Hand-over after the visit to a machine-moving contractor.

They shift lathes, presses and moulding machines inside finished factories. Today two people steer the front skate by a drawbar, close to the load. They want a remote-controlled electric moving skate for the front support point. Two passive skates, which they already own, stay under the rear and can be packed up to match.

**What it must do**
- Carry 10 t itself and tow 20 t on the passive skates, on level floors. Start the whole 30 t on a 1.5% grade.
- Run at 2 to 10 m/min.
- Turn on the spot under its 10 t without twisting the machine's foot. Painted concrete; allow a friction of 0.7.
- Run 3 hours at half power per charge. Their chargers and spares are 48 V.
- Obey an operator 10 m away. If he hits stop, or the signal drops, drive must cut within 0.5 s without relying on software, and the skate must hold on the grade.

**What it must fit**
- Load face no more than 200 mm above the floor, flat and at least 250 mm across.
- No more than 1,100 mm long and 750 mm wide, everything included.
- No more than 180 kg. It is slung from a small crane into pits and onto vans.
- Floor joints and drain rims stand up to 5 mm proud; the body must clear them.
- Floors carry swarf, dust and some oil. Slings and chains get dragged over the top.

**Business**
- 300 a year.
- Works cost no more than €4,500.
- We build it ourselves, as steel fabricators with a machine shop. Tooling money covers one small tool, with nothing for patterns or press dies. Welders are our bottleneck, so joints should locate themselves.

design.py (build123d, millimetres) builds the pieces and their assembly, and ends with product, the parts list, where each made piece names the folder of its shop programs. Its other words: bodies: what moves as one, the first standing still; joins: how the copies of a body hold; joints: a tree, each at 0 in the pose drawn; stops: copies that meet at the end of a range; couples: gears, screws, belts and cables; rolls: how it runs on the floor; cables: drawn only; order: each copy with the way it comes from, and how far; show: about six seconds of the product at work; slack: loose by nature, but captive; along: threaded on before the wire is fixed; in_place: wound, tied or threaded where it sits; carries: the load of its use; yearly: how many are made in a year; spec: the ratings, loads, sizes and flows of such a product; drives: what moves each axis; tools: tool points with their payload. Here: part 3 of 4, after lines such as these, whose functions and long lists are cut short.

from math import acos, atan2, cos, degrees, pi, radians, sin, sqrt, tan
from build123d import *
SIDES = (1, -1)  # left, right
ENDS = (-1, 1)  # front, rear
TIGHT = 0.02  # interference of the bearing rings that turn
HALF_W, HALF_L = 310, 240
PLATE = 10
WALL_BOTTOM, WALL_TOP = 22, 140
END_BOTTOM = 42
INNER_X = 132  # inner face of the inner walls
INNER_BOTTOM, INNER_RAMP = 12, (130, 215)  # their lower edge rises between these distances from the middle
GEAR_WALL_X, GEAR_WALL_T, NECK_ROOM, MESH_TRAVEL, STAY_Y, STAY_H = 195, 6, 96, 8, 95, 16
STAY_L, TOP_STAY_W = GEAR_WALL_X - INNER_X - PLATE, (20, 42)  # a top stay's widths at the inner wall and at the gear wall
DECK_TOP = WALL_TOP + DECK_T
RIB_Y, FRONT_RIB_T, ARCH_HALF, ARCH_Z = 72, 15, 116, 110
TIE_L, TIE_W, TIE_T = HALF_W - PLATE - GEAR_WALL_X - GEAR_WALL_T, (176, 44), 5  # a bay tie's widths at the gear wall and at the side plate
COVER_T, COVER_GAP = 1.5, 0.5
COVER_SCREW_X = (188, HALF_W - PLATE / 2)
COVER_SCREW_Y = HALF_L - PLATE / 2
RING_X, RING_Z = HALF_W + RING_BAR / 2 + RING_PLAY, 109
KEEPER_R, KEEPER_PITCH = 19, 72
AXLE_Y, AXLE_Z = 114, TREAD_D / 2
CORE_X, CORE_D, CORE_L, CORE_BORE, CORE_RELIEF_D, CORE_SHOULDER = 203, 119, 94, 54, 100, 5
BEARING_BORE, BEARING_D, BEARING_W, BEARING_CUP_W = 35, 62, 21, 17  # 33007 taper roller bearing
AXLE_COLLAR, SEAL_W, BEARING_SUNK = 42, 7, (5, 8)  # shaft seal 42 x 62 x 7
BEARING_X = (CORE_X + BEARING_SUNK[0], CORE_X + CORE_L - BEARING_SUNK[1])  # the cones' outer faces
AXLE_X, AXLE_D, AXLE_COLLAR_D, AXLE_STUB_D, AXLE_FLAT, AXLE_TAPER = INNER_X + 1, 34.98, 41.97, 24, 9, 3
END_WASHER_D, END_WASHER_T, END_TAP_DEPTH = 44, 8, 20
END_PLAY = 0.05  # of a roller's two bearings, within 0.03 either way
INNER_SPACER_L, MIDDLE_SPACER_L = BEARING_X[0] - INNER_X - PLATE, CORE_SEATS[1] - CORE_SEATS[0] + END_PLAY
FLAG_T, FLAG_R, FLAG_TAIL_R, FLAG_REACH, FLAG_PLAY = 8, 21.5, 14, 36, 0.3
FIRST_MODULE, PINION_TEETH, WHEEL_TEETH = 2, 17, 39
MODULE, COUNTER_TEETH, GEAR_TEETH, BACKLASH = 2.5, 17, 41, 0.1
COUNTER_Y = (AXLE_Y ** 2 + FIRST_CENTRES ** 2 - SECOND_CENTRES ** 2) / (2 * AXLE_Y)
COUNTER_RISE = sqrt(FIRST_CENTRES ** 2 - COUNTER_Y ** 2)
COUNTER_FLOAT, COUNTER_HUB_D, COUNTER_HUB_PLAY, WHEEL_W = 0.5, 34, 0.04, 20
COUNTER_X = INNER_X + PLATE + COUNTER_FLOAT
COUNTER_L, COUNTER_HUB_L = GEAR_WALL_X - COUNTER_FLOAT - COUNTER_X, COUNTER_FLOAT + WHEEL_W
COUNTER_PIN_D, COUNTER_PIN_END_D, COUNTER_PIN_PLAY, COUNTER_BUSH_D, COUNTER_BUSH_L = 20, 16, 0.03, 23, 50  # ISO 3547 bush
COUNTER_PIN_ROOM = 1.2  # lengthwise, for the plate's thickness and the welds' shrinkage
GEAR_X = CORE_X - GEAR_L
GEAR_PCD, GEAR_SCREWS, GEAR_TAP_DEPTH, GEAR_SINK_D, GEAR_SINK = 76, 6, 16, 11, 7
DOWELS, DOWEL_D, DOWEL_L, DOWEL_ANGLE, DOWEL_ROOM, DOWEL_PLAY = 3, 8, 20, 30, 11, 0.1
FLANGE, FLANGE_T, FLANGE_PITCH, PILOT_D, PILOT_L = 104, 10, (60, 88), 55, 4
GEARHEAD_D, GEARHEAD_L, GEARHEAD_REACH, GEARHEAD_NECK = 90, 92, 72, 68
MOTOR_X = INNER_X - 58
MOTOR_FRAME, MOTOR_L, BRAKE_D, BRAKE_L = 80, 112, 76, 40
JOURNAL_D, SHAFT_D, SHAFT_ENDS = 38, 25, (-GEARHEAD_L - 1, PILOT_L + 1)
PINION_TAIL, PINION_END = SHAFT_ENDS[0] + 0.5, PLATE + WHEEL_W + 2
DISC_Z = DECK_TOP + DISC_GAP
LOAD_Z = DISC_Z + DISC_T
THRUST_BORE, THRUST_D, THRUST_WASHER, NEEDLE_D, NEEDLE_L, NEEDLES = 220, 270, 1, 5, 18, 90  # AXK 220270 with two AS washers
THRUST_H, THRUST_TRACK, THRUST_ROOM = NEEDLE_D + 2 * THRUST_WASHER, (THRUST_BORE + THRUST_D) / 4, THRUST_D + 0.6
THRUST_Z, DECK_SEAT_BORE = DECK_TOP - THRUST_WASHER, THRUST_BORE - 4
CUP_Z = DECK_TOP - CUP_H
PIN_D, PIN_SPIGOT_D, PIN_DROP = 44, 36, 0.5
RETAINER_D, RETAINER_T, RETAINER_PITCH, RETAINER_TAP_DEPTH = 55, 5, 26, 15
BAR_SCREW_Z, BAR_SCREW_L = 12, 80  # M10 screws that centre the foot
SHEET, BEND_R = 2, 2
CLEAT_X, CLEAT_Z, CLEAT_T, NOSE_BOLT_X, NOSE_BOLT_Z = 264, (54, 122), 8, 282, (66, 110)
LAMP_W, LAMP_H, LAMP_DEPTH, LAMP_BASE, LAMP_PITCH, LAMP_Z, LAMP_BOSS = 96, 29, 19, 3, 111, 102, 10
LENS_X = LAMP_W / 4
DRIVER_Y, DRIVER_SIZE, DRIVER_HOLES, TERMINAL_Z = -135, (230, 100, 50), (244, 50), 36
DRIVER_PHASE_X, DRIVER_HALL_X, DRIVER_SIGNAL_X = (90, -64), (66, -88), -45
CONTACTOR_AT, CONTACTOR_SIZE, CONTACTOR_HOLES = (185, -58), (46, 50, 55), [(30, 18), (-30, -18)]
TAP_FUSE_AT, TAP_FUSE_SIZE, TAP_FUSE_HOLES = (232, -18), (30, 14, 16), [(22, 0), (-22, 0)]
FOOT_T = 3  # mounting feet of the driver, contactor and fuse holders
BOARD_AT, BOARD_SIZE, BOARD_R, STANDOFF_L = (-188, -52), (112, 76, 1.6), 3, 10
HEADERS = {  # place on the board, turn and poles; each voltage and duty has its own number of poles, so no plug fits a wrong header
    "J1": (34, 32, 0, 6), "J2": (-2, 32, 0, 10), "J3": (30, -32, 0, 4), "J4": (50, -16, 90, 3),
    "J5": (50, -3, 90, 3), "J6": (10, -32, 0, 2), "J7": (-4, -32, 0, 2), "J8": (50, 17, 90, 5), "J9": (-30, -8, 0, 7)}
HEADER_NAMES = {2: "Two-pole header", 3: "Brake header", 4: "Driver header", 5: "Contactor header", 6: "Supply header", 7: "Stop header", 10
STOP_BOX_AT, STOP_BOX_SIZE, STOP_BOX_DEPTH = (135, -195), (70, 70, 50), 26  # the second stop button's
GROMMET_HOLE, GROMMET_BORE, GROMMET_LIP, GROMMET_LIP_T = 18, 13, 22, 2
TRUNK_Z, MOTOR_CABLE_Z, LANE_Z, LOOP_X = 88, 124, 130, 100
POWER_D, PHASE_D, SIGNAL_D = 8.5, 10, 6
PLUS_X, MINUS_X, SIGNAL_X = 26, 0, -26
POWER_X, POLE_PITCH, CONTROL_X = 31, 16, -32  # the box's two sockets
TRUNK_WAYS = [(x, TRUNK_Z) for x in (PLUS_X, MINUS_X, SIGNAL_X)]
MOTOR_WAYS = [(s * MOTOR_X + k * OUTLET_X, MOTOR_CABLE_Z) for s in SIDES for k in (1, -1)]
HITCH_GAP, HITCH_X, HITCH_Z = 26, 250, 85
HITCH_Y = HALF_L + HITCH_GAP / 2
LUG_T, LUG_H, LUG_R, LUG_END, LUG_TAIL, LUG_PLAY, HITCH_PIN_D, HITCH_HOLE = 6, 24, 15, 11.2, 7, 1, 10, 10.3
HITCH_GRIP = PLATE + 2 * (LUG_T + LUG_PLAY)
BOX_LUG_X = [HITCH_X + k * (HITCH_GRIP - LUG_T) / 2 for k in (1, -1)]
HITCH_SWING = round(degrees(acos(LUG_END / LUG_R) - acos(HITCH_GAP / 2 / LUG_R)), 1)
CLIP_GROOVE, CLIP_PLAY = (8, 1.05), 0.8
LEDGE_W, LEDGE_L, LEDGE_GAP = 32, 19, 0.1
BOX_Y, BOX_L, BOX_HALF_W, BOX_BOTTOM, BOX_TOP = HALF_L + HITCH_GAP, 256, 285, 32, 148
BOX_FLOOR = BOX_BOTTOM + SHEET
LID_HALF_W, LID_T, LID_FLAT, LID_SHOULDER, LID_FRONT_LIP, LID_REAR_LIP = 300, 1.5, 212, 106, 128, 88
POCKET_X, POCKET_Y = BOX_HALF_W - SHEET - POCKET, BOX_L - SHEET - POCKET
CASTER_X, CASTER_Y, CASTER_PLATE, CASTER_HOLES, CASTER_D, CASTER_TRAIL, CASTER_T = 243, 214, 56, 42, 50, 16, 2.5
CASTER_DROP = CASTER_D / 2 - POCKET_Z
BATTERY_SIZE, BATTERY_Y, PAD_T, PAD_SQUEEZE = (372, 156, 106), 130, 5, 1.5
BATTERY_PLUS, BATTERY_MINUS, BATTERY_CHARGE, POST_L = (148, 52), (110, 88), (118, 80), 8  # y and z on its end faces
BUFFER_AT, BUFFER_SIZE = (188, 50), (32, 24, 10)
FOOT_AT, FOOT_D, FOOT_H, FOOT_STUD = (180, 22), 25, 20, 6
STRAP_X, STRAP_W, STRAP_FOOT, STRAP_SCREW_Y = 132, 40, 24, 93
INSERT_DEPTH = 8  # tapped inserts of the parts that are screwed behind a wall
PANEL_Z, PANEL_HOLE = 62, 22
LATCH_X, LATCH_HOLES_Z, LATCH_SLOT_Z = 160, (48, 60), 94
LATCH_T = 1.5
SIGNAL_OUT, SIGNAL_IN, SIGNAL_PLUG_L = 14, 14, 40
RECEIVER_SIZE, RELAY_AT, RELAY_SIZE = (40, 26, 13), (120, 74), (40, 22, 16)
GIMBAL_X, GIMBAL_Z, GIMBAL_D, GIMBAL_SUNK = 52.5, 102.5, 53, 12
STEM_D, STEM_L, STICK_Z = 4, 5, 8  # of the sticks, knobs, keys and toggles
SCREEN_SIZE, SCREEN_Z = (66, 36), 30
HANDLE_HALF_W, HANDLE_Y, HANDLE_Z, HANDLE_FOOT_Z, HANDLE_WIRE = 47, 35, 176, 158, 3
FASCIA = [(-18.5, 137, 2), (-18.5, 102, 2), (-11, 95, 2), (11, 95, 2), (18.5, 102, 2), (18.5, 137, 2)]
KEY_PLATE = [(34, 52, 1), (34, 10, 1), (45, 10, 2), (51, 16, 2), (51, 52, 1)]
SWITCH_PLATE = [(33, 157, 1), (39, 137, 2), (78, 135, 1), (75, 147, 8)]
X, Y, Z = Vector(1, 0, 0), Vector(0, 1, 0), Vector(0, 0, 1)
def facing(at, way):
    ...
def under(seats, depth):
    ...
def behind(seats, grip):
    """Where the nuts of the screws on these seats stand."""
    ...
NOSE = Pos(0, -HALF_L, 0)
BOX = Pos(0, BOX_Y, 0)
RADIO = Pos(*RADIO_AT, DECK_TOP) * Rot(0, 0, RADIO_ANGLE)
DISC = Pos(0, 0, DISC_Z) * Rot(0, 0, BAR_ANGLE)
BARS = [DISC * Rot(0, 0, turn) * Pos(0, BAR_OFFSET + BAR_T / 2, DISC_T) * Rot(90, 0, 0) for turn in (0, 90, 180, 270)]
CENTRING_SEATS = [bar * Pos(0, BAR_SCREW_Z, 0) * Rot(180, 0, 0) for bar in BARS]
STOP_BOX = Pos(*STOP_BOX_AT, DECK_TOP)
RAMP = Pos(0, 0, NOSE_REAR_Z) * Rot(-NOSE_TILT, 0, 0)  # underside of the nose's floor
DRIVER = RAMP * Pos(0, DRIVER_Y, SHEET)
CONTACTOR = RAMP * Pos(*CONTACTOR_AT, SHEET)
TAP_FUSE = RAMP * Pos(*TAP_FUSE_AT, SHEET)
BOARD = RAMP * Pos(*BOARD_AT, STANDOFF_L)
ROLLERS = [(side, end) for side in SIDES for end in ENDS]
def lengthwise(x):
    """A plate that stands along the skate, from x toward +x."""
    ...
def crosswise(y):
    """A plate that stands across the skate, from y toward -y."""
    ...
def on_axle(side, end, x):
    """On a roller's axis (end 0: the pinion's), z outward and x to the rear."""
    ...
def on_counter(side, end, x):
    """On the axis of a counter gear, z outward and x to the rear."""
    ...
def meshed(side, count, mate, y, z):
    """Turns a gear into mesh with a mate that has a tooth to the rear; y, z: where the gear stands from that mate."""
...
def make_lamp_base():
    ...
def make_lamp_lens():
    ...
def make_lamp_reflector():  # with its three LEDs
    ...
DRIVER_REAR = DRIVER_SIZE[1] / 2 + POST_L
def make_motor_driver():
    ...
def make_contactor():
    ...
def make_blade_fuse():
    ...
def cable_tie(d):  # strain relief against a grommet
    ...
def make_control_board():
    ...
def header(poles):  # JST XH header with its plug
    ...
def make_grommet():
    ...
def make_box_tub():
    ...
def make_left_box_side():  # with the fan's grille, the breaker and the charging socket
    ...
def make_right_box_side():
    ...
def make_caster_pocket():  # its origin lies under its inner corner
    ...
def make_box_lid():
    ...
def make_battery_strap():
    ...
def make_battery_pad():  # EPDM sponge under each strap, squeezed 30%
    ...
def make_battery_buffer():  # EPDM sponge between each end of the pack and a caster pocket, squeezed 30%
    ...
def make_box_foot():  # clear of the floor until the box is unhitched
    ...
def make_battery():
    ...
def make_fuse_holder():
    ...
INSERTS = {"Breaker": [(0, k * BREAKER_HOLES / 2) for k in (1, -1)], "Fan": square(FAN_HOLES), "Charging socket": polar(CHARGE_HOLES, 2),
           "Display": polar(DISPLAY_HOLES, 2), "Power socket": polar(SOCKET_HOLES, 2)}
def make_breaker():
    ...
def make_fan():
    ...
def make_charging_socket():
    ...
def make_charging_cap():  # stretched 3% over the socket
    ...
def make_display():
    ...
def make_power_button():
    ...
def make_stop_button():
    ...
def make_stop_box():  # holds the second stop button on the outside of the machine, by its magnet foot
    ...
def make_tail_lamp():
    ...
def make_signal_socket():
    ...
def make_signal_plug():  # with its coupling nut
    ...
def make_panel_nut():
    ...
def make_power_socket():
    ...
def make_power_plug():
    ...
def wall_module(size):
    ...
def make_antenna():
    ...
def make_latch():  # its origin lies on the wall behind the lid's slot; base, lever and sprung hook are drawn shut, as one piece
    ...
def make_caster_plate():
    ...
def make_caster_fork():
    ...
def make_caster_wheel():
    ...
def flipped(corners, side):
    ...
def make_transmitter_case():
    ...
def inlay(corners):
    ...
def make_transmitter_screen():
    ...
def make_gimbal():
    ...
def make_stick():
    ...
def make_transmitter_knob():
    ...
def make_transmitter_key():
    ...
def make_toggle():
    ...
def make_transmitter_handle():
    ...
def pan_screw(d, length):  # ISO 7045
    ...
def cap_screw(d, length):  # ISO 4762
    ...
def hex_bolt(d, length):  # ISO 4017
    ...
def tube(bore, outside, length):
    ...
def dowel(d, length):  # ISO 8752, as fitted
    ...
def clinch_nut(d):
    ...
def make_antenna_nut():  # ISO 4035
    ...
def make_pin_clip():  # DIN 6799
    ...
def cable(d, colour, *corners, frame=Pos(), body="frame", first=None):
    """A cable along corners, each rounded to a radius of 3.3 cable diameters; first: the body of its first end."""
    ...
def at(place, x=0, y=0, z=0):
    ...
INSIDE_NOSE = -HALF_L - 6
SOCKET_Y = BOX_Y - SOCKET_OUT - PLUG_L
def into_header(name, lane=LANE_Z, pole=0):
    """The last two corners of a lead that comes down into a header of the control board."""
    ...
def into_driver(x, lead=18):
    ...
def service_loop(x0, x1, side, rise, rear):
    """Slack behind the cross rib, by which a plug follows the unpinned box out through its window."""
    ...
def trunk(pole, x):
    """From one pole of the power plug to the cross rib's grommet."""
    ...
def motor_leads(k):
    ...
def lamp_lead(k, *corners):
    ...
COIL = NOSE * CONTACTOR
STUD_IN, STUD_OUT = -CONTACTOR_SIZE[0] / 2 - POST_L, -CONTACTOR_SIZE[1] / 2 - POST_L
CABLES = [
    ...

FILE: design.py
    cable(POWER_D, "red", at(COIL, 0, STUD_OUT, TERMINAL_Z), at(NOSE * DRIVER, CONTACTOR_AT[0], 0, TERMINAL_Z), at(NOSE * DRIVER, DRIVER_SIZE[0] / 2 + POST_L, 0, TERMINAL_Z)),
    cable(POWER_D, "black", *trunk(-1, MINUS_X), (MINUS_X, INSIDE_NOSE - 10, TRUNK_Z), *into_driver(MINUS_X), first="box"),
    cable(SIGNAL_D, "grey", (CONTROL_X, BOX_Y - 5 - SIGNAL_PLUG_L, TRUNK_Z), *service_loop(CONTROL_X, SIGNAL_X, -1, -20, SOCKET_Y - 10),
          (SIGNAL_X, INSIDE_NOSE - 18, TRUNK_Z), (-158, INSIDE_NOSE - 1, 94), *into_header("J2", 94), first="box"),
    *motor_leads(0), *motor_leads(1),
    cable(2.4, "red", at(COIL, STUD_IN + 4, 0, TERMINAL_Z + 8), at(COIL, STUD_IN + 4, 0, 68), at(NOSE * TAP_FUSE, 8, 0, 68), at(NOSE * TAP_FUSE, 8, 0, TAP_FUSE_SIZE[2])),
    cable(2.4, "red", at(NOSE * TAP_FUSE, -8, 0, TAP_FUSE_SIZE[2]), at(NOSE * TAP_FUSE, -8, 0, 72), (190, INSIDE_NOSE - 24, LANE_Z), *into_header("J1", LANE_Z, -4)),
    cable(2.4, "black", at(NOSE * DRIVER, MINUS_X, DRIVER_REAR - 4, TERMINAL_Z + 7), at(NOSE * DRIVER, MINUS_X, DRIVER_REAR - 4, 54), (-20, INSIDE_NOSE - 12, 104), *into_header("J1", 104, 4)),
    cable(3, "blue", at(COIL, z=CONTACTOR_SIZE[2] + 4), at(COIL, z=CONTACTOR_SIZE[2] + 28), *into_header("J8", LANE_Z + 4, -3)),
    cable(2.4, "orange", at(COIL, 0, STUD_OUT + 4, TERMINAL_Z + 8), at(COIL, 0, STUD_OUT + 4, 78), (140, -HALF_L - 74, LANE_Z), *into_header("J8", LANE_Z, 4)),
    cable(4, "grey", *into_driver(DRIVER_SIGNAL_X)[::-1], (-75, -HALF_L - 62, 116), *into_header("J3", 116)),
    lamp_lead(0, (160, -HALF_L - 110, LANE_Z), (-150, -HALF_L - 110, LANE_Z), *into_header("J6")),
    lamp_lead(1, *into_header("J7", LAMP_Z)),
    cable(4, "grey", at(NOSE * STOP_SOCKET, z=-SIGNAL_IN), at(NOSE * STOP_SOCKET, z=-40), *into_header("J9", 118)),
    cable(SIGNAL_D, "black", at(STOP_BOX, 0, -STOP_BOX_SIZE[1] / 2, 18), at(STOP_BOX, 0, -125, 18), at(NOSE * STOP_SOCKET, 0, DECK_TOP + 18 - LAMP_Z, SIGNAL_PLUG_L + 27),
          at(NOSE * STOP_SOCKET, z=SIGNAL_PLUG_L + 27), at(NOSE * STOP_SOCKET, z=SIGNAL_PLUG_L + 5)),  # the stop lead, 4 m long but drawn short
]


# ---------------------------------------------------------------- product


def copies(name, *numbers):
    return [f"{name}-{k}" for k in numbers]


def every(name, count):
    return copies(name, *range(1, count + 1))


def share(name, k, each=1):
    """The copies that belong to the roller, side or unit number k, counted from 0."""
    return copies(name, *range(k * each + 1, (k + 1) * each + 1))


def one(*names):
    return [f"{name}-1" for name in names]


def made(name, material, finish):
    return {name: {"folder": name.lower().replace(" ", "_"), "material": material, "finish": finish}}


def bought(name, finish, material, grams, threads=None):
    return {"bought": name, "finish": finish, "material": material, "grams": grams, **({"threads": threads} if threads else {})}


def thread(male, d, pitch, start, end, x=0, y=0):
    return {"male": male, "d": d, "pitch": pitch, "from": [x, y, start], "to": [x, y, end]}


def tapped(name):
    return [thread(False, 4, 0.7, -SHEET, -SHEET - INSERT_DEPTH, x, y) for x, y in INSERTS[name]]


def joined(how, names, to):
    return [[name, to, how] for name in names]


def put(names, way, travel=60):
    return {"put": names, "from": list(way), "travel": travel}


def put_along(names, *moves):
    return {"put": names, "path": [list(move) for move in moves]}


def normal(place):
    return [round(v, 4) for v in place.z_axis.direction]


RED, CREAM, STAINLESS, BLACK = "#c8163c paint", "#dcd8c6 paint", "polished stainless steel", "black paint"
S355, DC01, STEEL = "structural steel S355", "steel DC01", "steel C45"
GEARMOTOR = ("brushless servo gear motor 48 V 750 W, 2.4 N m at 3000 rpm, 7.2 N m peak, 5000 rpm at most, with Hall sensors and spring brake 2.5 N m 14 W; "
             "frame 104 hypoid head 35:1 with hollow shaft, 90 N m rated, 240 N m peak")
ROLLER_BEARING, THRUST_BEARING = "taper roller bearing 33007, 35 x 62 x 21", "needle thrust bearing AXK 220270 with two washers, 220 x 270 x 7"
LAMP, CASTER, TRANSMITTER = "twin LED lamp 12 V 4 W", "swivel caster, 50 mm wheel, 40 kg", "7-channel 2.4 GHz transmitter with its cells"
M22 = [thread(True, PANEL_HOLE, 1, 0, -14)]
SIDE_NAMES = ("left", "right")
ROLLER_NAMES = [f"{side} {end} roller" for side in SIDE_NAMES for end in ("front", "rear")]
RING_NAMES = [name.replace("roller", "ring") for name in ROLLER_NAMES]
COUNTER_NAMES = [name.replace("roller", "counter") for name in ROLLER_NAMES]
RADIO_INLAYS = one("Transmitter fascia", "Right key plate", "Left key plate", "Right switch plate", "Left switch plate", "Transmitter screen")
RADIO_PARTS = [*one("Transmitter case", "Transmitter handle"), *RADIO_INLAYS,
               *every("Gimbal", 2), *every("Stick", 2), *every("Transmitter knob", 2), *every("Transmitter key", 6), *every("Toggle", 4)]
HEADER_COPIES = [c for poles, name in HEADER_NAMES.items() for c in every(name, sum(h[3] == poles for h in HEADERS.values()))]
ROUND_PARTS = [*one("Power button", "Stop button"), *every("Tail lamp", 2)]
RAMP_UP, RAMP_DOWN = normal(RAMP), normal(RAMP * Rot(180, 0, 0))
LOAD_KG, MOTOR_TORQUE, MOTOR_PEAK, GEARHEAD_RATIO, EFFICIENCY = 10000, 2.4, 7.2, 35, 0.85
DRIVE_RATIO = GEARHEAD_RATIO * WHEEL_TEETH / PINION_TEETH * GEAR_TEETH / COUNTER_TEETH
# 395 N m a side pull 11.7 kN. To spin under 10 t at a floor friction of 0.7 takes about 1080 of the 1185 N m peak, in short pulses; the head then gives 210 N m.
DRIVE_TORQUE, DRIVE_PEAK = (round(torque * DRIVE_RATIO * EFFICIENCY) for torque in (MOTOR_TORQUE, MOTOR_PEAK))
DRIVE_SPEED = 142  # 10 m/min at 4600 rpm; full torque up to 6.6 m/min, constant power above that


def wall_steps(k):
    """An inner wall and its gear wall are welded together on the bench, and the counter pins' holes are reamed in line there."""
    out, name = X * SIDES[k], f"{SIDE_NAMES[k]} wall"
    return [{"group": name, "steps": [{"put": share("Inner wall", k)}, put(share("Wall stay", k) + share("Top stay", k, 2), out), put(share("Gear wall", k), out)]}, put(["@" + name], -Z, 140)]


def counter_steps(k):
    out = X * ROLLERS[k][0]
    return [{"group": COUNTER_NAMES[k], "steps": [{"put": share("Counter pinion", k)}, put(share("Counter wheel", k), -out), put(share("Counter bush", k), out)]},
            put(["@" + COUNTER_NAMES[k]], -Z, 160), put(share("Counter pin", k), -out, 80)]


def roller_steps(k):
    """A roller is built on the bench."""
    out = X * ROLLERS[k][0]
    rings = lambda j: copies("Bearing outer ring", 2 * k + j) + copies("Bearing inner ring", 2 * k + j)
    return {"group": ROLLER_NAMES[k], "steps": [
        {"put": share("Roller core", k)}, {"put": share("Tread", k), "in_place": "poured"}, put(rings(1), -out), put(share("Middle spacer", k), out, 100), put(rings(2), out),
        put(share("Roller seal", k), out), put(share("Gear dowel", k, DOWELS), -out), put(share("Roller gear", k), -out), put(share("Gear screw", k, GEAR_SCREWS), -out),
        put(share("Inner spacer", k), -out, 80)]}


def axle_steps(k):
    side, end = ROLLERS[k]
    unmesh = Vector(0, end * (AXLE_Y - COUNTER_Y), -COUNTER_RISE).normalized() * MESH_TRAVEL
    return [roller_steps(k), put_along(["@" + ROLLER_NAMES[k]], unmesh, Z * -160), put(share("Axle", k), X * side, 200),
            put(share("Axle flag", k), X * side), put(share("Flag washer", k), X * side), put(share("Flag bolt", k), X * side),
            put(copies("End washer", k + 3), X * -side), put(share("Axle bolt", k), X * -side)]


def drive_steps(k):
    """A gearmotor gets its pinion on the bench; its four screws are driven straight across the open centre bay."""
    out, shank, unit = X * SIDES[k], f"{SIDE_NAMES[k]} keyed pinion", f"{SIDE_NAMES[k]} drive"
    return [{"group": unit, "steps": [
        {"put": [c for name in ("Gearhead", "Motor", "Brake", "Output shaft") for c in share(name, k)]},
        {"group": shank, "steps": [{"put": share("Pinion", k)}, put(share("Key", k), Y, 20)]}, put(["@" + shank], out, 120),
        put(share("End washer", k), -out), put(share("Pinion bolt", k), -out)]},
        put_along(["@" + unit], out * -(PINION_END + 1), Z * -160), put_along(share("Flange screw", k, 4), out * (4 - INNER_X), Z * -160)]


def lamp_steps(k):
    way = normal(LAMPS[k])
    return [put(share("Lamp base", k) + share("Lamp lens", k) + share("Lamp reflector", k, 2), way), put(share("Lamp screw", k, 2), way)]


if __name__ == "__main__":
    side_plate, inner_wall, keeper, lifting_ring = make_side_plate(), make_inner_wall(), make_keeper(), make_lifting_ring()
    bay_cover, core, tread, gear, pinion = make_bay_cover(), make_roller_core(), make_tread(), make_roller_gear(), make_pinion()
    axle, flag, bearing_inner, bearing_outer = make_axle(), make_axle_flag(), make_bearing_inner(), make_bearing_outer()
    inner_spacer, middle_spacer, seal, thrust_washer = make_inner_spacer(), make_middle_spacer(), make_roller_seal(), tube(THRUST_BORE, THRUST_D, THRUST_WASHER)
    gear_wall, stay, top_stay, guard, ledge, cleat = make_gear_wall(), make_wall_stay(), make_top_stay(), make_gear_guard(), make_hitch_ledge(), make_nose_cleat()
    counter_pinion, counter_wheel, counter_pin = make_counter_pinion(), make_counter_wheel(), make_counter_pin()
    counter_bush, foot, buffer, blade_fuse = tube(COUNTER_PIN_D + TIGHT, COUNTER_BUSH_D + TIGHT, COUNTER_BUSH_L), make_box_foot(), make_battery_buffer(), make_blade_fuse()
    gearhead, motor, brake, shaft, key, end_washer = make_gearhead(), make_motor(), make_brake(), make_output_shaft(), make_key(), make_end_washer()
    stop_bar, grommet, doubler, pad, power_tie = make_stop_bar(), make_grommet(), make_hitch_doubler(), make_battery_pad(), cable_tie(POWER_D)
    bay_tie, chassis_lug, box_lug, hitch_pin, pin_clip = make_bay_tie(), make_chassis_lug(), make_box_lug(), make_hitch_pin(), make_pin_clip()
    lamp_base, lamp_lens, reflector = make_lamp_base(), make_lamp_lens(), make_lamp_reflector()
    pocket, strap, latch, tail_lamp, panel_nut = make_caster_pocket(), make_battery_strap(), make_latch(), make_tail_lamp(), make_panel_nut()
    caster_plate, caster_fork, caster_wheel = make_caster_plate(), make_caster_fork(), make_caster_wheel()
    gimbal, stick, knob, radio_key, toggle = make_gimbal(), make_stick(), make_transmitter_knob(), make_transmitter_key(), make_toggle()
    m3x6, m4x8, m5x10, m6x45, m8x16, m8x18 = pan_screw(3, 6), pan_screw(4, 8), pan_screw(5, 10), cap_screw(6, 45), cap_screw(8, 16), cap_screw(8, 18)

    m10x20, washer10, nut4, nut5, standoff = hex_bolt(10, 20), tube(10.5, 20, 2), clinch_nut(4), clinch_nut(5), tube(3, 4.2, STANDOFF_L)
    gear_dowel, m5x8, m5_bolt, m8_bolt, m10x25 = dowel(DOWEL_D, DOWEL_L), pan_screw(5, 8), hex_bolt(5, 8), hex_bolt(8, 20), hex_bolt(10, 25)
    headers = {name: header(HEADERS[name][3]) for name in HEADERS}
    stop_button, centring_screw = make_stop_button(), hex_bolt(10, BAR_SCREW_L)

    flags = [on_axle(s, e, HALF_W) * Rot(0, 0, 90 - 90 * e) for s, e in ROLLERS]
    drives = [on_axle(s, 0, INNER_X) for s in SIDES]
    motors = [Pos(s * MOTOR_X, -GEARHEAD_REACH, AXLE_Z) for s in SIDES]
    bearings = [place for s, e in ROLLERS for place in (on_axle(s, e, BEARING_X[0]), on_axle(s, e, BEARING_X[1]) * Rot(180, 0, 0))]
    cones = [place * Pos(0, 0, -play) for place, play in zip(bearings, (0, END_PLAY) * len(ROLLERS))]
    pinion_ends = [drive * Pos(0, 0, SHAFT_ENDS[0]) * Rot(180, 0, 0) for drive in drives]
    axle_ends = [on_axle(s, e, INNER_X) * Rot(180, 0, 0) for s, e in ROLLERS]
    pins = [facing((s * (HITCH_X + HITCH_GRIP / 2), HITCH_Y, HITCH_Z), X * s) for s in SIDES]
    lug_at = lambda x, way, thick: Location(Plane((x - thick / 2, HITCH_Y, HITCH_Z), x_dir=Y * way, z_dir=X))
    pin_place = Pos(0, 0, CUP_Z - PIN_DROP)

    assembly = Compound(children=[
        *[Rot(0, 0, 90 - 90 * s) * lengthwise(HALF_W - PLATE) * side_plate for s in SIDES],  # Side plate
        *[lengthwise(s * (INNER_X + PLATE / 2) - PLATE / 2) * inner_wall for s in SIDES],  # Inner wall
        *[Rot(0, 0, 90 - 90 * s) * lengthwise(GEAR_WALL_X) * gear_wall for s in SIDES],  # Gear wall
        *[Pos(s * (GEAR_WALL_X - STAY_L / 2), 0, INNER_BOTTOM + STAY_H / 2) * crosswise(PLATE / 2) * stay for s in SIDES],  # Wall stay
        *[Pos(s * (INNER_X + PLATE), e * STAY_Y, WALL_TOP - PLATE) * Rot(0, 0, -90 * s) * top_stay for s, e in ROLLERS],  # Top stay
        crosswise(PLATE - HALF_L) * make_front_plate(),  # Front plate-1
        crosswise(HALF_L) * make_rear_plate(),  # Rear plate-1
        crosswise(RIB_Y + PLATE) * make_cross_rib(),  # Cross rib-1
        crosswise(-RIB_Y) * make_front_rib(),  # Front rib-1
        *[Pos(s * (GEAR_WALL_X + GEAR_WALL_T), 0, WALL_TOP - TIE_T) * Rot(0, 0, -90 * s) * bay_tie for s in SIDES],  # Bay tie
        Pos(0, 0, WALL_TOP) * make_deck(),  # Deck-1
        Pos(0, 0, CUP_Z) * make_bearing_cup(),  # Bearing cup-1
        *[Location(Plane((s * RING_X, e * AXLE_Y, RING_Z), x_dir=Y, z_dir=X)) * lifting_ring for s, e in ROLLERS],  # Lifting ring
        *[Location(Plane((s * RING_X, e * AXLE_Y + k * KEEPER_PITCH / 2 - PLATE / 2, RING_Z), x_dir=X * s, z_dir=Y)) * keeper for s, e in ROLLERS for k in ENDS],  # Keeper
        *[lug_at(s * HITCH_X, 1, PLATE) * chassis_lug for s in SIDES],  # Chassis lug
        *[Pos(s * HITCH_X, HALF_L, HITCH_Z - LUG_R - LEDGE_GAP - LUG_T) * ledge for s in SIDES],  # Hitch ledge
        *[Rot(0, 0, 90 - 90 * s) * guard for s in SIDES],  # Gear guard
        Pos(0, 0, END_BOTTOM - SHEET) * make_cable_tray(),  # Cable tray-1
        *[seat * m5x10 for seat in BELLY_SEATS],  # Belly screw
        *[Pos(0, 0, WALL_TOP) * Rot(0, 0, turn) * bay_cover for turn in (0, 180)],  # Bay cover
        *[Pos(s * x, e * COVER_SCREW_Y, WALL_TOP + COVER_T) * m5x10 for s in SIDES for x in COVER_SCREW_X for e in ENDS],  # Cover screw
        *[crosswise(PLATE - HALF_L) * Pos(x, z, 0) * grommet for x, z in TRUNK_WAYS + MOTOR_WAYS],  # Grommet
        *[crosswise(RIB_Y + PLATE) * Pos(x, z, 0) * grommet for x, z in TRUNK_WAYS],  # Grommet
        *[crosswise(RIB_Y - GROMMET_LIP_T) * Pos(x, z, 0) * power_tie for x, z in TRUNK_WAYS[:2]],  # Power tie
        crosswise(RIB_Y - GROMMET_LIP_T) * Pos(*TRUNK_WAYS[2], 0) * cable_tie(SIGNAL_D),  # Signal tie-1

        *[drive * gearhead for drive in drives],  # Gearhead
        *[place * motor for place in motors],  # Motor
        *[place * Pos(0, -MOTOR_L, 0) * brake for place in motors],  # Brake
        *[drive * shaft for drive in drives],  # Output shaft
        *[drive * Pos(x, y, -FLANGE_T) * Rot(180, 0, 0) * m8x18 for drive in drives for x, y in FLANGE_HOLES],  # Flange screw
        *[drive * Location(KEY_AT) * key for drive in drives],  # Key
        *[drive * pinion for drive in drives],  # Pinion
        *[place * end_washer for place in pinion_ends + axle_ends],  # End washer
        *[place * Pos(0, 0, END_WASHER_T) * m10x25 for place in pinion_ends],  # Pinion bolt
        *[on_counter(s, e, COUNTER_X + COUNTER_FLOAT) * meshed(s, WHEEL_TEETH, PINION_TEETH, e * COUNTER_Y, COUNTER_RISE) * counter_wheel for s, e in ROLLERS],  # Counter wheel
        *[on_counter(s, e, COUNTER_X) * meshed(s, COUNTER_TEETH, GEAR_TEETH, e * (COUNTER_Y - AXLE_Y), COUNTER_RISE) * counter_pinion for s, e in ROLLERS],  # Counter pinion
        *[on_counter(s, e, COUNTER_X + (COUNTER_L - COUNTER_BUSH_L) / 2) * counter_bush for s, e in ROLLERS],  # Counter bush
        *[on_counter(s, e, INNER_X + COUNTER_PIN_ROOM / 2) * counter_pin for s, e in ROLLERS],  # Counter pin

        *[on_axle(s, e, CORE_X) * core for s, e in ROLLERS],  # Roller core
        *[on_axle(s, e, CORE_X + CORE_L / 2) * tread for s, e in ROLLERS],  # Tread
        *[on_axle(s, e, GEAR_X) * gear for s, e in ROLLERS],  # Roller gear
        *[on_axle(s, e, GEAR_X + GEAR_SINK) * Pos(x, y, 0) * Rot(180, 0, 0) * m6x45 for s, e in ROLLERS for x, y in GEAR_HOLES],  # Gear screw
        *[on_axle(s, e, CORE_X) * Pos(x, y, -DOWEL_L / 2) * gear_dowel for s, e in ROLLERS for x, y in DOWEL_HOLES],  # Gear dowel
        *[place * bearing_outer for place in bearings],  # Bearing outer ring
        *[place * bearing_inner for place in cones],  # Bearing inner ring
        *[on_axle(s, e, CORE_X + CORE_L - SEAL_W) * seal for s, e in ROLLERS],  # Roller seal
        *[on_axle(s, e, BEARING_X[0] - INNER_SPACER_L) * inner_spacer for s, e in ROLLERS],  # Inner spacer
        *[on_axle(s, e, BEARING_X[0] + BEARING_W) * middle_spacer for s, e in ROLLERS],  # Middle spacer
        *[place * Pos(0, 0, AXLE_X + END_PLAY - HALF_W) * axle for place in flags],  # Axle
        *[place * Pos(0, 0, END_WASHER_T) * m10x25 for place in axle_ends],  # Axle bolt
        *[place * flag for place in flags],  # Axle flag
        *[place * Pos(FLAG_REACH, 0, FLAG_T) * washer10 for place in flags],  # Flag washer
        *[place * Pos(FLAG_REACH, 0, FLAG_T + 2) * m10x20 for place in flags],  # Flag bolt

        Pos(0, 0, CUP_Z) * make_pin_bush(),  # Pin bush-1
        Pos(0, 0, THRUST_Z) * thrust_washer,  # Housing washer-1
        Pos(0, 0, THRUST_Z + THRUST_H / 2) * make_needle_cage(),  # Needle cage-1
        Pos(0, 0, THRUST_Z + THRUST_H - THRUST_WASHER) * thrust_washer,  # Shaft washer-1
        DISC * make_disc(),  # Disc-1
        pin_place * make_centre_pin(),  # Centre pin-1
        pin_place * Pos(0, 0, -RETAINER_T) * make_retainer(),  # Retainer-1
        *[pin_place * Pos(x, y, -RETAINER_T) * Rot(180, 0, 0) * m8x16 for x, y in RETAINER_HOLES],  # Retainer screw
        *[place * stop_bar for place in BARS],  # Stop bar
        *[seat * centring_screw for seat in CENTRING_SEATS],  # Centring screw

        NOSE * make_nose_wall(),  # Nose wall-1
        NOSE * make_nose_floor(),  # Nose floor-1
        NOSE * Pos(0, 0, WALL_TOP) * make_nose_lid(),  # Nose lid-1
        *[NOSE * Pos(s * NOSE_BOLT_X, 0, sum(CLEAT_Z) / 2) * crosswise(-SHEET) * Rot(0, 0, 90 - 90 * s) * cleat for s in SIDES],  # Nose cleat
        *[NOSE * seat * m8_bolt for seat in NOSE_BOLT_SEATS],  # Nose bolt
        *[NOSE * seat * m5x8 for seat in NOSE_LID_SEATS],  # Nose lid screw
        *[NOSE * seat * nut5 for seat in behind(NOSE_LID_SEATS, COVER_T + SHEET)],  # Nose lid nut
        *[NOSE * lamp * lamp_base for lamp in LAMPS],  # Lamp base
        *[NOSE * lamp * Pos(0, 0, LAMP_BASE) * lamp_lens for lamp in LAMPS],  # Lamp lens
        *[NOSE * lamp * Pos(k * LENS_X, 0, LAMP_BASE) * reflector for lamp in LAMPS for k in (1, -1)],  # Lamp reflector
        *[NOSE * seat * m4x8 for seat in LAMP_SEATS],  # Lamp screw
        *[NOSE * seat * nut4 for seat in behind(LAMP_SEATS, LAMP_BASE + SHEET)],  # Lamp nut
        NOSE * DRIVER * make_motor_driver(),  # Motor driver-1
        NOSE * CONTACTOR * make_contactor(),  # Contactor-1
        NOSE * TAP_FUSE * blade_fuse,  # Control fuse-1
        *[NOSE * seat * m5x8 for seat in FLOOR_SEATS],  # Floor screw
        *[NOSE * seat * nut5 for seat in behind(FLOOR_SEATS, FOOT_T + SHEET)],  # Floor nut
        NOSE * BOARD * make_control_board(),  # Control board-1
        *[NOSE * seat * standoff for seat in under(BOARD_SEATS, BOARD_SIZE[2] + STANDOFF_L)],  # Standoff
        *[NOSE * seat * m3x6 for seat in BOARD_SEATS],  # Board screw
        NOSE * HEADER_PLACES["J1"] * headers["J1"],  # Supply header-1
        NOSE * HEADER_PLACES["J2"] * headers["J2"],  # Control header-1
        NOSE * HEADER_PLACES["J3"] * headers["J3"],  # Driver header-1
        *[NOSE * HEADER_PLACES[name] * headers["J4"] for name in ("J4", "J5")],  # Brake header
        *[NOSE * HEADER_PLACES[name] * headers["J6"] for name in ("J6", "J7")],  # Two-pole header
        NOSE * HEADER_PLACES["J8"] * headers["J8"],  # Contactor header-1
        NOSE * HEADER_PLACES["J9"] * headers["J9"],  # Stop header-1
        NOSE * STOP_SOCKET * make_signal_socket(),  # Stop socket-1
        NOSE * STOP_SOCKET * make_signal_plug(),  # Stop plug-1
        STOP_BOX * make_stop_box(),  # Stop box-1

        BOX * make_box_tub(),  # Box tub-1
        BOX * make_left_box_side(),  # Left box side-1
        BOX * make_right_box_side(),  # Right box side-1
        *[BOX * Pos(s * POCKET_X, POCKET_Y, 0) * Rot(0, 0, 45 - 45 * s) * pocket for s in SIDES],  # Caster pocket
        *[BOX * Pos(0, SHEET + LUG_T / 2, 0) * Rot(0, 0, turn) * crosswise(LUG_T / 2) * doubler for turn in (0, 180)],  # Hitch doubler
        *[lug_at(s * x, -1, LUG_T) * box_lug for s in SIDES for x in BOX_LUG_X],  # Box lug
        *[place * hitch_pin for place in pins],  # Hitch pin
        *[place * Pos(0, 0, -HITCH_GRIP - CLIP_PLAY - CLIP_GROOVE[1]) * pin_clip for place in pins],  # Pin clip
        BOX * make_box_lid(),  # Box lid-1
        *[BOX * seat * m5_bolt for seat in LID_SEATS],  # Box lid screw
        *[BOX * seat * nut5 for seat in behind(LID_SEATS, LID_T + SHEET)],  # Box lid nut
        *[BOX * on_panel(s * LATCH_X, LATCH_SLOT_Z) * latch for s in SIDES],  # Latch
        *[BOX * seat * m4x8 for seat in LATCH_SEATS],  # Latch screw
        *[BOX * seat * nut4 for seat in behind(LATCH_SEATS, LATCH_T + SHEET)],  # Latch nut
        *[BOX * caster * caster_plate for caster in CASTERS],  # Caster plate
        *[BOX * caster * caster_fork for caster in CASTERS],  # Caster fork
        *[BOX * caster * Pos(0, CASTER_TRAIL, CASTER_DROP) * Rot(0, 90, 0) * caster_wheel for caster in CASTERS],  # Caster wheel
        *[BOX * seat * m5x8 for seat in CASTER_SEATS],  # Caster screw
        *[BOX * seat * nut5 for seat in behind(CASTER_SEATS, CASTER_T + SHEET)],  # Caster nut
        *[BOX * Pos(s * STRAP_X, BATTERY_Y, BOX_FLOOR) * pad for s in SIDES],  # Battery pad
        *[BOX * Location(Plane((s * POCKET_X, *BUFFER_AT), x_dir=Y, z_dir=X * -s)) * buffer for s in SIDES],  # Battery buffer
        *[BOX * seat * foot for seat in FOOT_SEATS],  # Box foot
        *[BOX * seat * nut5 for seat in behind(FOOT_SEATS, SHEET)],  # Foot nut
        BOX * BATTERY * make_battery(),  # Battery-1
        *[BOX * Pos(s * STRAP_X, BATTERY_Y, BOX_FLOOR) * strap for s in SIDES],  # Battery strap
        BOX * FUSE * make_fuse_holder(),  # Fuse holder-1
        BOX * CHARGE_FUSE * blade_fuse,  # Charging fuse-1
        *[BOX * seat * m5x8 for seat in STRAP_SEATS + FUSE_SEATS],  # Tub screw
        *[BOX * seat * nut5 for seat in behind(STRAP_SEATS, 2 * SHEET) + behind(FUSE_SEATS, FOOT_T + SHEET)],  # Tub nut
        BOX * BREAKER * make_breaker(),  # Breaker-1
        BOX * FAN * make_fan(),  # Fan-1
        BOX * CHARGE * make_charging_socket(),  # Charging socket-1
        BOX * CHARGE * make_charging_cap(),  # Charging cap-1
        BOX * DISPLAY * make_display(),  # Display-1
        BOX * SOCKET * make_power_socket(),  # Power socket-1
        BOX * SOCKET * make_power_plug(),  # Power plug-1
        *[BOX * seat * m4x8 for seat in SIDE_SEATS + TUB_SEATS],  # Panel screw
        BOX * PANEL_PLACES[0] * make_power_button(),  # Power button-1
        *[place * stop_button for place in (BOX * PANEL_PLACES[1], STOP_BOX * Pos(0, 0, STOP_BOX_SIZE[2]))],  # Stop button
        *[BOX * place * tail_lamp for place in PANEL_PLACES[2:]],  # Tail lamp
        BOX * SIGNAL * make_signal_socket(),  # Signal socket-1
        BOX * SIGNAL * make_signal_plug(),  # Signal plug-1
        *[place * panel_nut for place in behind([*[BOX * seat for seat in (*PANEL_PLACES, SIGNAL)], NOSE * STOP_SOCKET], SHEET)],  # Panel nut
        BOX * RECEIVER * wall_module(RECEIVER_SIZE),  # Receiver-1
        BOX * RELAY * wall_module(RELAY_SIZE),  # Radio stop relay-1
        BOX * ANTENNA * make_antenna(),  # Antenna-1
        BOX * behind([ANTENNA], SHEET)[0] * make_antenna_nut(),  # Antenna nut-1

        RADIO * make_transmitter_case(),  # Transmitter case-1
        RADIO * inlay(FASCIA),  # Transmitter fascia-1
        RADIO * inlay(KEY_PLATE),  # Right key plate-1
        RADIO * inlay(flipped(KEY_PLATE, -1)),  # Left key plate-1
        RADIO * inlay(SWITCH_PLATE),  # Right switch plate-1
        RADIO * inlay(flipped(SWITCH_PLATE, -1)),  # Left switch plate-1
        RADIO * on_radio(0, SCREEN_Z, 2) * make_transmitter_screen(),  # Transmitter screen-1
        *[RADIO * on_radio(s * GIMBAL_X, GIMBAL_Z, GIMBAL_SUNK) * gimbal for s in SIDES],  # Gimbal
        *[RADIO * on_radio(s * GIMBAL_X, GIMBAL_Z, GIMBAL_SUNK - STICK_Z) * stick for s in SIDES],  # Stick
        *[RADIO * seat * knob for seat in KNOB_SEATS],  # Transmitter knob
        *[RADIO * seat * radio_key for seat in KEY_SEATS],  # Transmitter key
        *[RADIO * seat * toggle for seat in TOGGLE_SEATS],  # Toggle
        RADIO * Pos(0, HANDLE_Y, 0) * make_transmitter_handle(),  # Transmitter handle-1
    ])

product = {
    "name": "Radio-controlled electric machinery skate, 10 t",
    "yearly": 300,
    "pieces": {
        **{k: v for name in ("Side plate", "Inner wall", "Gear wall", "Wall stay", "Front plate", "Rear plate", "Cross rib", "Front rib", "Bay tie", "Deck", "Bearing cup",
                                "Keeper", "Lifting ring", "Hitch ledge") for k, v in made(name, S355, RED).items()},
        **made("Gear guard", S355, BLACK), **made("Cable tray", DC01, BLACK), **made("Nose cleat", S355, CREAM),
        **made("Chassis lug", S355, RED), **made("Box lug", S355, CREAM), **made("Hitch doubler", S355, CREAM), **made("Hitch pin", STEEL, "zinc steel"),
        **made("Bay cover", "stainless steel 304", STAINLESS), **made("Nose lid", "stainless steel 304", STAINLESS),
        **made("Roller core", STEEL, "steel"), **made("Tread", "TPU", "#7a1f1a rubber"),
        **{k: v for name in ("Roller gear", "Pinion", "Counter pinion", "Counter wheel") for k, v in made(name, "case-hardening steel 16MnCr5", "steel").items()},
        **made("Counter pin", "alloy steel 42CrMo4", "steel"),
        **made("Axle", "alloy steel 42CrMo4", "blackened steel"), **made("Axle flag", S355, "blackened steel"),
        **{k: v for name in ("End washer", "Inner spacer", "Middle spacer", "Retainer") for k, v in made(name, S355, "zinc steel").items()},
        **made("Disc", S355, BLACK), **made("Centre pin", S355, BLACK), **made("Pin bush", "phosphor bronze", "bronze"), **made("Stop bar", S355, "grey paint"),
        **{k: v for name in ("Nose wall", "Nose floor", "Box tub", "Left box side", "Right box side", "Caster pocket", "Box lid") for k, v in made(name, DC01, CREAM).items()},
        **made("Battery strap", DC01, "zinc steel"), **made("Battery pad", "foam", "black rubber"), **made("Battery buffer", "foam", "black rubber"), **made("Control board", "FR4", "green"),
        **made("Top stay", S355, RED),

        "Cover screw": {"bought": "ISO7045 M5x10"}, "Belly screw": {"bought": "ISO7045 M5x10"}, "Box lid screw": {"bought": "ISO4017 M5x8"},  # a spanner reaches the lid's bolts in the hitch's gap
        **{name: {"bought": "ISO7045 M5x8"} for name in ("Nose lid screw", "Floor screw", "Caster screw", "Tub screw")},
        **{name: {"bought": "ISO7045 M4x8"} for name in ("Lamp screw", "Latch screw", "Panel screw")},
        **{name: {"bought": "CLINCH M5"} for name in ("Nose lid nut", "Floor nut", "Box lid nut", "Caster nut", "Tub nut", "Foot nut")},
        **{name: {"bought": "CLINCH M4"} for name in ("Lamp nut", "Latch nut")},
        "Board screw": {"bought": "ISO7045 M3x6"}, "Standoff": {"bought": f"STANDOFF M3x{STANDOFF_L}"},
        "Flange screw": {"bought": "ISO4762 M8x18"}, "Retainer screw": {"bought": "ISO4762 M8x16"}, "Nose bolt": {"bought": "ISO4017 M8x20"}, "Gear screw": {"bought": "ISO4762 M6x45"},
        "Pinion bolt": {"bought": "ISO4017 M10x25"}, "Axle bolt": {"bought": "ISO4017 M10x25"}, "Flag bolt": {"bought": "ISO4017 M10x20"}, "Centring screw": {"bought": f"ISO4017 M10x{BAR_SCREW_L}"}, "Flag washer": {"bought": "ISO7089 M10"},
        "Gear dowel": bought(f"slotted spring pin ISO 8752, {DOWEL_D} x {DOWEL_L}", "blackened steel", "spring steel", 4.5),
        "Pin clip": {"bought": "DIN6799 8"}, "Antenna nut": {"bought": "ISO4035 M6x0.75"},
        "Key": bought("parallel key DIN 6885 A 8 x 7 x 63", "steel", STEEL, 27),
        "Gearhead": bought(GEARMOTOR, "grey paint", "aluminium A380", 3900), "Motor": bought(GEARMOTOR, BLACK, "aluminium 6063-T6", 2700), "Brake": bought(GEARMOTOR, "zinc steel", STEEL, 800),
        "Output shaft": bought(GEARMOTOR, "steel", "alloy steel 42CrMo4", 480),
        "Counter bush": bought("wrapped steel bush with PTFE lining, ISO 3547, 20 x 23 x 50", "bronze", DC01, 38),
        "Bearing inner ring": bought(ROLLER_BEARING, "steel", "bearing steel 100Cr6", 185), "Bearing outer ring": bought(ROLLER_BEARING, "steel", "bearing steel 100Cr6", 85),
        "Roller seal": bought("rotary shaft seal 42 x 62 x 7", "black rubber", "rubber NBR", 18),
        **{name: bought(THRUST_BEARING, "steel", "bearing steel 100Cr6", grams) for name, grams in (("Housing washer", 150), ("Needle cage", 400), ("Shaft washer", 150))},
        "Grommet": bought("cable grommet 13 x 18 for 10 mm plate", "black rubber", "rubber EPDM", 3),
        "Lamp base": bought(LAMP, "black plastic", "ABS", 25), "Lamp lens": bought(LAMP, "clear", "PC", 30), "Lamp reflector": bought(LAMP, "chrome", "ABS", 10),
        "Motor driver": bought("dual brushless motor driver 48 V 80 A with RC inputs, 60 A peak a motor", "black anodised aluminium", "aluminium 6063-T6", 1500),
        "Control fuse": bought("fuse holder with blade fuse 58 V 3 A", "black plastic", "PA6 V0", 15),
        "Charging fuse": bought("fuse holder with blade fuse 58 V 15 A", "black plastic", "PA6 V0", 15),
        **{name: bought("cable tie 4.8 mm", "black plastic", "PA6", 1) for name in ("Power tie", "Signal tie")},
        "Contactor": bought("DC contactor 48 V 100 A, coil 48 V 7 W", "black plastic", "PBT-GF30 V0", 350),
        **{name: bought(f"JST XH header and plug, {poles} poles, 3 A", "white plastic", "PA6", 1) for poles, name in HEADER_NAMES.items()},
        "Battery": bought("lithium battery pack 48 V 60 Ah, 13 prismatic NMC cells of 148 x 27 x 98, with protection board and thermistor", "blue plastic", "ABS V0", 14500),
        "Fuse holder": bought("fuse holder with MIDI fuse 58 V 100 A", "black plastic", "PA6 V0", 60),
        "Breaker": bought("DC circuit breaker and isolating switch 60 V 80 A", "white plastic", "PBT-GF30 V0", 120, tapped("Breaker")),
        "Fan": bought("fan 60 x 15, 12 V 1.5 W", "black plastic", "PBT-GF30", 35, tapped("Fan")),
        "Charging socket": bought("3-pole charging socket 60 V 15 A with break contact", "black plastic", "PA6 V0", 30, tapped("Charging socket")),
        "Charging cap": bought("dust cap for a 24 mm socket", "black rubber", "rubber EPDM", 3),
        "Box foot": bought("rubber buffer 25 x 20 with M5 stud", "black rubber", "rubber NR", 18, [thread(True, 5, 0.8, 0, -FOOT_STUD)]),
        "Display": bought("battery charge display 48 V 0.2 W", "black plastic", "ABS", 35, tapped("Display")),
        "Power socket": bought("keyed 2-pole power connector 120 A, panel half", "grey plastic", "PC V0", 60, tapped("Power socket")),
        "Power plug": bought("keyed 2-pole power connector 120 A, cable half", "grey plastic", "PC V0", 45),
        "Power button": bought("latching push switch 22 mm, 60 V 5 A", "stainless steel", "stainless steel 304", 35, M22),
        "Stop button": bought("emergency stop switch 22 mm, latching, two normally closed contacts, 60 V 5 A", "red plastic", "PC", 45, M22),
        "Stop box": bought("switch box 70 x 70 x 50 for one 22 mm switch, with magnet foot", "yellow plastic", "PC", 250,
                           [thread(False, PANEL_HOLE, 1, STOP_BOX_SIZE[2], STOP_BOX_SIZE[2] - 14)]),
        "Stop socket": bought("keyed 4-pole circular socket 5 A", "chrome", "zinc", 25, [*M22, thread(True, 20, 1, 3, SIGNAL_OUT)]),
        "Stop plug": bought("keyed 4-pole circular plug 5 A", "chrome", "zinc", 35, [thread(False, 20, 1, 5, SIGNAL_OUT)]),
        "Tail lamp": bought("LED lamp 22 mm, 12 V 1 W", "clear", "PC", 15, M22),
        "Signal socket": bought("keyed 10-pole circular socket 5 A", "chrome", "zinc", 25, [*M22, thread(True, 20, 1, 3, SIGNAL_OUT)]),
        "Signal plug": bought("keyed 10-pole circular plug 5 A", "chrome", "zinc", 35, [thread(False, 20, 1, 5, SIGNAL_OUT)]),
        "Panel nut": bought("panel nut M22 x 1", "chrome", "brass C360", 5, [thread(False, PANEL_HOLE, 1, 0, 3)]),
        "Receiver": bought("7-channel 2.4 GHz receiver 5 V 0.2 W, with failsafe", "black plastic", "ABS", 12),
        "Radio stop relay": bought("RC relay switch 5 V 0.3 W, normally open, drops out without pulses", "black plastic", "ABS", 18),
        "Antenna": bought("2.4 GHz elbow antenna with bulkhead socket", "black plastic", "ABS", 10, [thread(True, 6, 0.75, 0, -10)]),
        "Latch": bought("toggle latch 50 mm", "stainless steel", "stainless steel 304", 20),
        "Caster plate": bought(CASTER, "zinc steel", DC01, 80), "Caster fork": bought(CASTER, "black paint", DC01, 70), "Caster wheel": bought(CASTER, "grey plastic", "PA6", 40),
        "Transmitter case": bought(TRANSMITTER, "#e4e5e8 plastic", "ABS", 420),
        **{name: bought(TRANSMITTER, "#6c7480 plastic", "PC", 1) for name in ("Transmitter fascia", "Right key plate", "Left key plate", "Right switch plate", "Left switch plate")},
        "Transmitter screen": bought(TRANSMITTER, "#93a098 plastic", "PC", 10), "Transmitter key": bought(TRANSMITTER, "#58c4e6 plastic", "ABS", 0.2),
        "Gimbal": bought(TRANSMITTER, "#2c2c32 plastic", "ABS", 25), "Transmitter knob": bought(TRANSMITTER, "#2c2c32 plastic", "ABS", 1),
        **{name: bought(TRANSMITTER, "chrome", "brass C360", grams) for name, grams in (("Stick", 5), ("Toggle", 3), ("Transmitter handle", 7))},
    },
    "bodies": {
        "frame": one("Deck"),
        **{f"{side} pinion": [c for name in ("Output shaft", "Key", "Pinion", "End washer", "Pinion bolt") for c in share(name, k)] for k, side in enumerate(SIDE_NAMES)},
        **{name: [*share("Roller core", k), *share("Tread", k), *share("Roller gear", k), *share("Gear screw", k, GEAR_SCREWS), *share("Gear dowel", k, DOWELS),
                  *share("Bearing outer ring", k, 2), *share("Roller seal", k)] for k, name in enumerate(ROLLER_NAMES)},
        **{name: [*share("Counter pinion", k), *share("Counter wheel", k), *share("Counter bush", k)] for k, name in enumerate(COUNTER_NAMES)},
        "turntable": [*one("Disc", "Centre pin", "Shaft washer", "Retainer"), *every("Retainer screw", 2), *every("Stop bar", 4), *every("Centring screw", 4)],
        **{name: share("Lifting ring", k) for k, name in enumerate(RING_NAMES)},
        "box": [*one("Box tub", "Left box side", "Right box side", "Box lid", "Battery", "Fuse holder", "Breaker", "Fan", "Charging socket", "Display", "Power socket",
                     "Power plug", "Signal socket", "Signal plug", "Receiver", "Radio stop relay", "Antenna", "Antenna nut", "Charging fuse", "Charging cap"), *ROUND_PARTS,
                *[c for name, count in (("Caster pocket", 2), ("Hitch doubler", 2), ("Battery pad", 2), ("Box lug", 4), ("Hitch pin", 2), ("Pin clip", 2), ("Box lid screw", 2), ("Box lid nut", 2), ("Latch", 2), ("Latch screw", 4),
                                        ("Latch nut", 4), ("Caster plate", 2), ("Caster screw", 8), ("Caster nut", 8), ("Battery strap", 2), ("Tub screw", 8), ("Tub nut", 8),
                                        ("Battery buffer", 2), ("Box foot", 2), ("Foot nut", 2), ("Panel screw", 12), ("Panel nut", 5)) for c in every(name, count)]],
        **{f"{side} caster": share("Caster fork", k) for k, side in enumerate(SIDE_NAMES)},
        **{f"{side} caster wheel": share("Caster wheel", k) for k, side in enumerate(SIDE_NAMES)},
    },
    "joins": [
        # The screws of the drives, axles, retainer and nose are also set with medium thread locker
        # MAG welds
        *[[wall, plate, "weld"] for name in ("Side plate", "Inner wall", "Gear wall") for wall in every(name, 2) for plate in one("Front plate", "Rear plate")],
        *[j for rib in one("Cross rib", "Front rib") for j in joined("weld", every("Inner wall", 2), rib)],
        *joined("weld", [*every("Inner wall", 2), *every("Top stay", 4), *one("Front plate", "Rear plate", "Cross rib", "Front rib", "Bearing cup")], "Deck-1"),

        *[j for k in range(2) for wall in ("Inner wall", "Gear wall") for j in joined("weld", share("Wall stay", k) + share("Top stay", k, 2), f"{wall}-{k + 1}")],
        *[j for k in range(2) for wall in ("Gear wall", "Side plate") for j in joined("weld", share("Bay tie", k), f"{wall}-{k + 1}")],
        *[j for k in range(2) for j in joined("weld", share("Keeper", k, 4), f"Side plate-{k + 1}")],
        *joined("weld", every("Chassis lug", 2) + every("Hitch ledge", 2), "Rear plate-1"),
        *[[f"Counter wheel-{k}", f"Counter pinion-{k}", "weld"] for k in range(1, 5)], ["Centre pin-1", "Disc-1", "weld"],
        # TIG stitches
        *[j for sheet in one("Nose floor", "Nose wall") for j in joined("weld", every("Nose cleat", 2), sheet)],
        ["Nose floor-1", "Nose wall-1", "weld"], *joined("weld", [*one("Left box side", "Right box side"), *every("Caster pocket", 2), *every("Box lug", 4)], "Box tub-1"),
        *[j for k, wall in enumerate(one("Left box side", "Right box side")) for j in (
            [f"Caster pocket-{k + 1}", wall, "weld"], *joined("weld", [wall, "Box tub-1", *share("Box lug", k, 2)], f"Hitch doubler-{k + 1}"))],
        *[[f"Tread-{k}", f"Roller core-{k}", "overmould"] for k in range(1, 5)],
        *[j for k in range(4) for j in joined("press", share("Bearing outer ring", k, 2) + share("Gear dowel", k, DOWELS) + share("Roller seal", k), f"Roller core-{k + 1}")],
        *[[f"Counter bush-{k}", f"Counter pinion-{k}", "press"] for k in range(1, 5)],
        ["Pin bush-1", "Bearing cup-1", "press"], ["Housing washer-1", "Deck-1", "rests"], ["Charging cap-1", "Charging socket-1", "press"],
        *joined("rests", every("Stop bar", 4), "Disc-1"),
        *joined("press", [*copies("Nose lid nut", 1, 3, 4, 5), *every("Lamp nut", 4)], "Nose wall-1"),
        *joined("press", ["Nose lid nut-2", *every("Floor nut", 8), *every("Standoff", 4)], "Nose floor-1"),
        *joined("press", [*every("Box lid nut", 2), *every("Latch nut", 4), *every("Tub nut", 8), *every("Foot nut", 2)], "Box tub-1"),
        *[j for k in range(2) for j in joined("press", share("Caster nut", k, 4), f"Caster pocket-{k + 1}")],
        *joined("solder", HEADER_COPIES, "Control board-1"),
        ["Power plug-1", "Power socket-1", "press"],  # held by its sprung contacts and pulled out by hand
        *joined("glue", one("Receiver", "Radio stop relay"), "Right box side-1"), *joined("glue", every("Battery pad", 2), "Box tub-1"),  # adhesive tape
        *[[f"Battery buffer-{k}", f"Caster pocket-{k}", "glue"] for k in (1, 2)],
        *joined("press", [*every("Gimbal", 2), *every("Transmitter knob", 2), *every("Transmitter key", 6), *every("Toggle", 4), "Transmitter handle-1"], "Transmitter case-1"),
        *[[f"Stick-{k}", f"Gimbal-{k}", "press"] for k in (1, 2)], *joined("glue", RADIO_INLAYS, "Transmitter case-1"),
        ["Transmitter case-1", "Deck-1", "rests"], ["Stop box-1", "Deck-1", "rests"],
    ],
    "joints": [
        *[{"name": f"{side} pinion", "type": "hinge", "on": "frame", "moves": f"{side} pinion", "at": [s * COUNTER_X, 0, AXLE_Z], "axis": [1, 0, 0]} for s, side in zip(SIDES, SIDE_NAMES)],
        *[{"name": name, "type": "hinge", "on": "frame", "moves": name, "at": list(at(on_counter(s, e, GEAR_X))), "axis": [1, 0, 0]} for (s, e), name in zip(ROLLERS, COUNTER_NAMES)],
        *[{"name": name, "type": "hinge", "on": "frame", "moves": name, "at": [s * (CORE_X + CORE_L / 2), e * AXLE_Y, AXLE_Z], "axis": [1, 0, 0]} for (s, e), name in zip(ROLLERS, ROLLER_NAMES)],
        {"name": "turntable", "type": "hinge", "on": "frame", "moves": "turntable", "at": [0, 0, DISC_Z], "axis": [0, 0, 1]},
        *[{"name": name, "type": "hinge", "on": "frame", "moves": name, "at": [s * RING_X, e * AXLE_Y, RING_Z], "axis": [0, -s, 0], "range": [0, 180], "slack": True}
          for (s, e), name in zip(ROLLERS, RING_NAMES)],
        {"name": "hitch", "type": "hinge", "on": "frame", "moves": "box", "at": [HITCH_X, HITCH_Y, HITCH_Z], "axis": [1, 0, 0], "range": [-HITCH_SWING, HITCH_SWING]},  # down over a dip, or on the crane
        *[{"name": f"{side} caster", "type": "hinge", "on": "box", "moves": f"{side} caster", "at": list(at(BOX * caster)), "axis": [0, 0, 1]} for caster, side in zip(CASTERS, SIDE_NAMES)],
        *[{"name": f"{side} caster wheel", "type": "hinge", "on": f"{side} caster", "moves": f"{side} caster wheel", "at": list(at(BOX * caster, 0, CASTER_TRAIL, CASTER_DROP)), "axis": [1, 0, 0]}
          for caster, side in zip(CASTERS, SIDE_NAMES)],
    ],
    "stops": [{"joint": "hitch", "at": way * HITCH_SWING, "between": ["Box lug-1", "Rear plate-1"]} for way in (1, -1)],
    "couples": [couple for k, side in enumerate(SIDE_NAMES) for couple in (
        {"follows": f"{side} front counter", "drive": f"{side} front roller", "ratio": -GEAR_TEETH / COUNTER_TEETH, "between": [f"Counter pinion-{2 * k + 1}", f"Roller gear-{2 * k + 1}"]},
        {"follows": f"{side} pinion", "drive": f"{side} front counter", "ratio": -WHEEL_TEETH / PINION_TEETH, "between": [f"Pinion-{k + 1}", f"Counter wheel-{2 * k + 1}"]},
        {"follows": f"{side} rear counter", "drive": f"{side} pinion", "ratio": -PINION_TEETH / WHEEL_TEETH, "between": [f"Counter wheel-{2 * k + 2}", f"Pinion-{k + 1}"]},
        {"follows": f"{side} rear roller", "drive": f"{side} rear counter", "ratio": -COUNTER_TEETH / GEAR_TEETH, "between": [f"Roller gear-{2 * k + 2}", f"Counter pinion-{2 * k + 2}"]})],
    # Each gearmotor turns both rollers of its side; the drive is stated at the front roller, for the pair
    "drives": [{"joint": f"{side} front roller", "by": share("Gearhead", k) + share("Output shaft", k), "rated": DRIVE_TORQUE, "peak": DRIVE_PEAK, "speed": DRIVE_SPEED, "brake": True}
               for k, side in enumerate(SIDE_NAMES)],
    "tools": [{"on": "Disc-1", "at": [0, 0, LOAD_Z], "payload_kg": LOAD_KG}],
    "rolls": {"along": [0, -1, 0],
              "wheels": [*[[name, f"Tread-{k + 1}"] for k, name in enumerate(ROLLER_NAMES)], *[[f"{side} caster wheel", f"Caster wheel-{k + 1}"] for k, side in enumerate(SIDE_NAMES)]]},
    "carries": [{"on": ["Disc-1"], "newtons": 9.81 * LOAD_KG}],
    "cables": CABLES,
    "order": [
        {"put": one("Deck")}, put(one("Bearing cup"), -Z), *wall_steps(0), *wall_steps(1), put(one("Cross rib", "Front rib"), -Z, 140),
        put(one("Front plate"), -Y), put(one("Rear plate"), Y), put(every("Bay tie", 2), Z), put(["Side plate-1"], X), put(["Side plate-2"], -X),
        put(every("Chassis lug", 2), Y), put(every("Hitch ledge", 2), Y),
        *[step for k, s in enumerate(SIDES) for step in (put(share("Lifting ring", k, 2), X * s), put(share("Keeper", k, 4), X * s))],
        put(one("Pin bush"), Z), put(one("Housing washer", "Needle cage", "Shaft washer"), Z),
        {"group": "turntable", "steps": [{"put": one("Disc")}, put(one("Centre pin"), -Z)]}, put(["@turntable"], Z, 100),
        put(one("Retainer"), -Z, 140), put(every("Retainer screw", 2), -Z, 140),
        put(every("Grommet", 7), -Y, 20), put(copies("Grommet", 8, 9, 10), Y, 20), {"put": [*every("Power tie", 2), "Signal tie-1"], "in_place": "tied"},
        {"group": "nose", "steps": [
            {"put": one("Nose wall")}, put(copies("Nose lid nut", 1, 3, 4, 5), -Z, 10), *[put(share("Lamp nut", k, 2), [-v for v in normal(LAMPS[k])], 10) for k in range(2)],
            {"group": "nose floor", "steps": [{"put": one("Nose floor")}, put(["Nose lid nut-2"], -Z, 10), put(every("Floor nut", 8) + every("Standoff", 4), RAMP_DOWN, 20),
                                              put(every("Nose cleat", 2), -Y, 20)]},
            put(["@nose floor"], Y, 220), *lamp_steps(0), *lamp_steps(1),
            put(one("Stop socket"), normal(STOP_SOCKET)), put(["Panel nut-6"], [-v for v in normal(STOP_SOCKET)], 30)]},
        put(["@nose"], -Y), put(every("Nose bolt", 4), Y, 100),  # driven straight along the empty roller bays
        *[step for k in range(4) for step in counter_steps(k)], *[step for k in range(4) for step in axle_steps(k)], *drive_steps(0), *drive_steps(1),
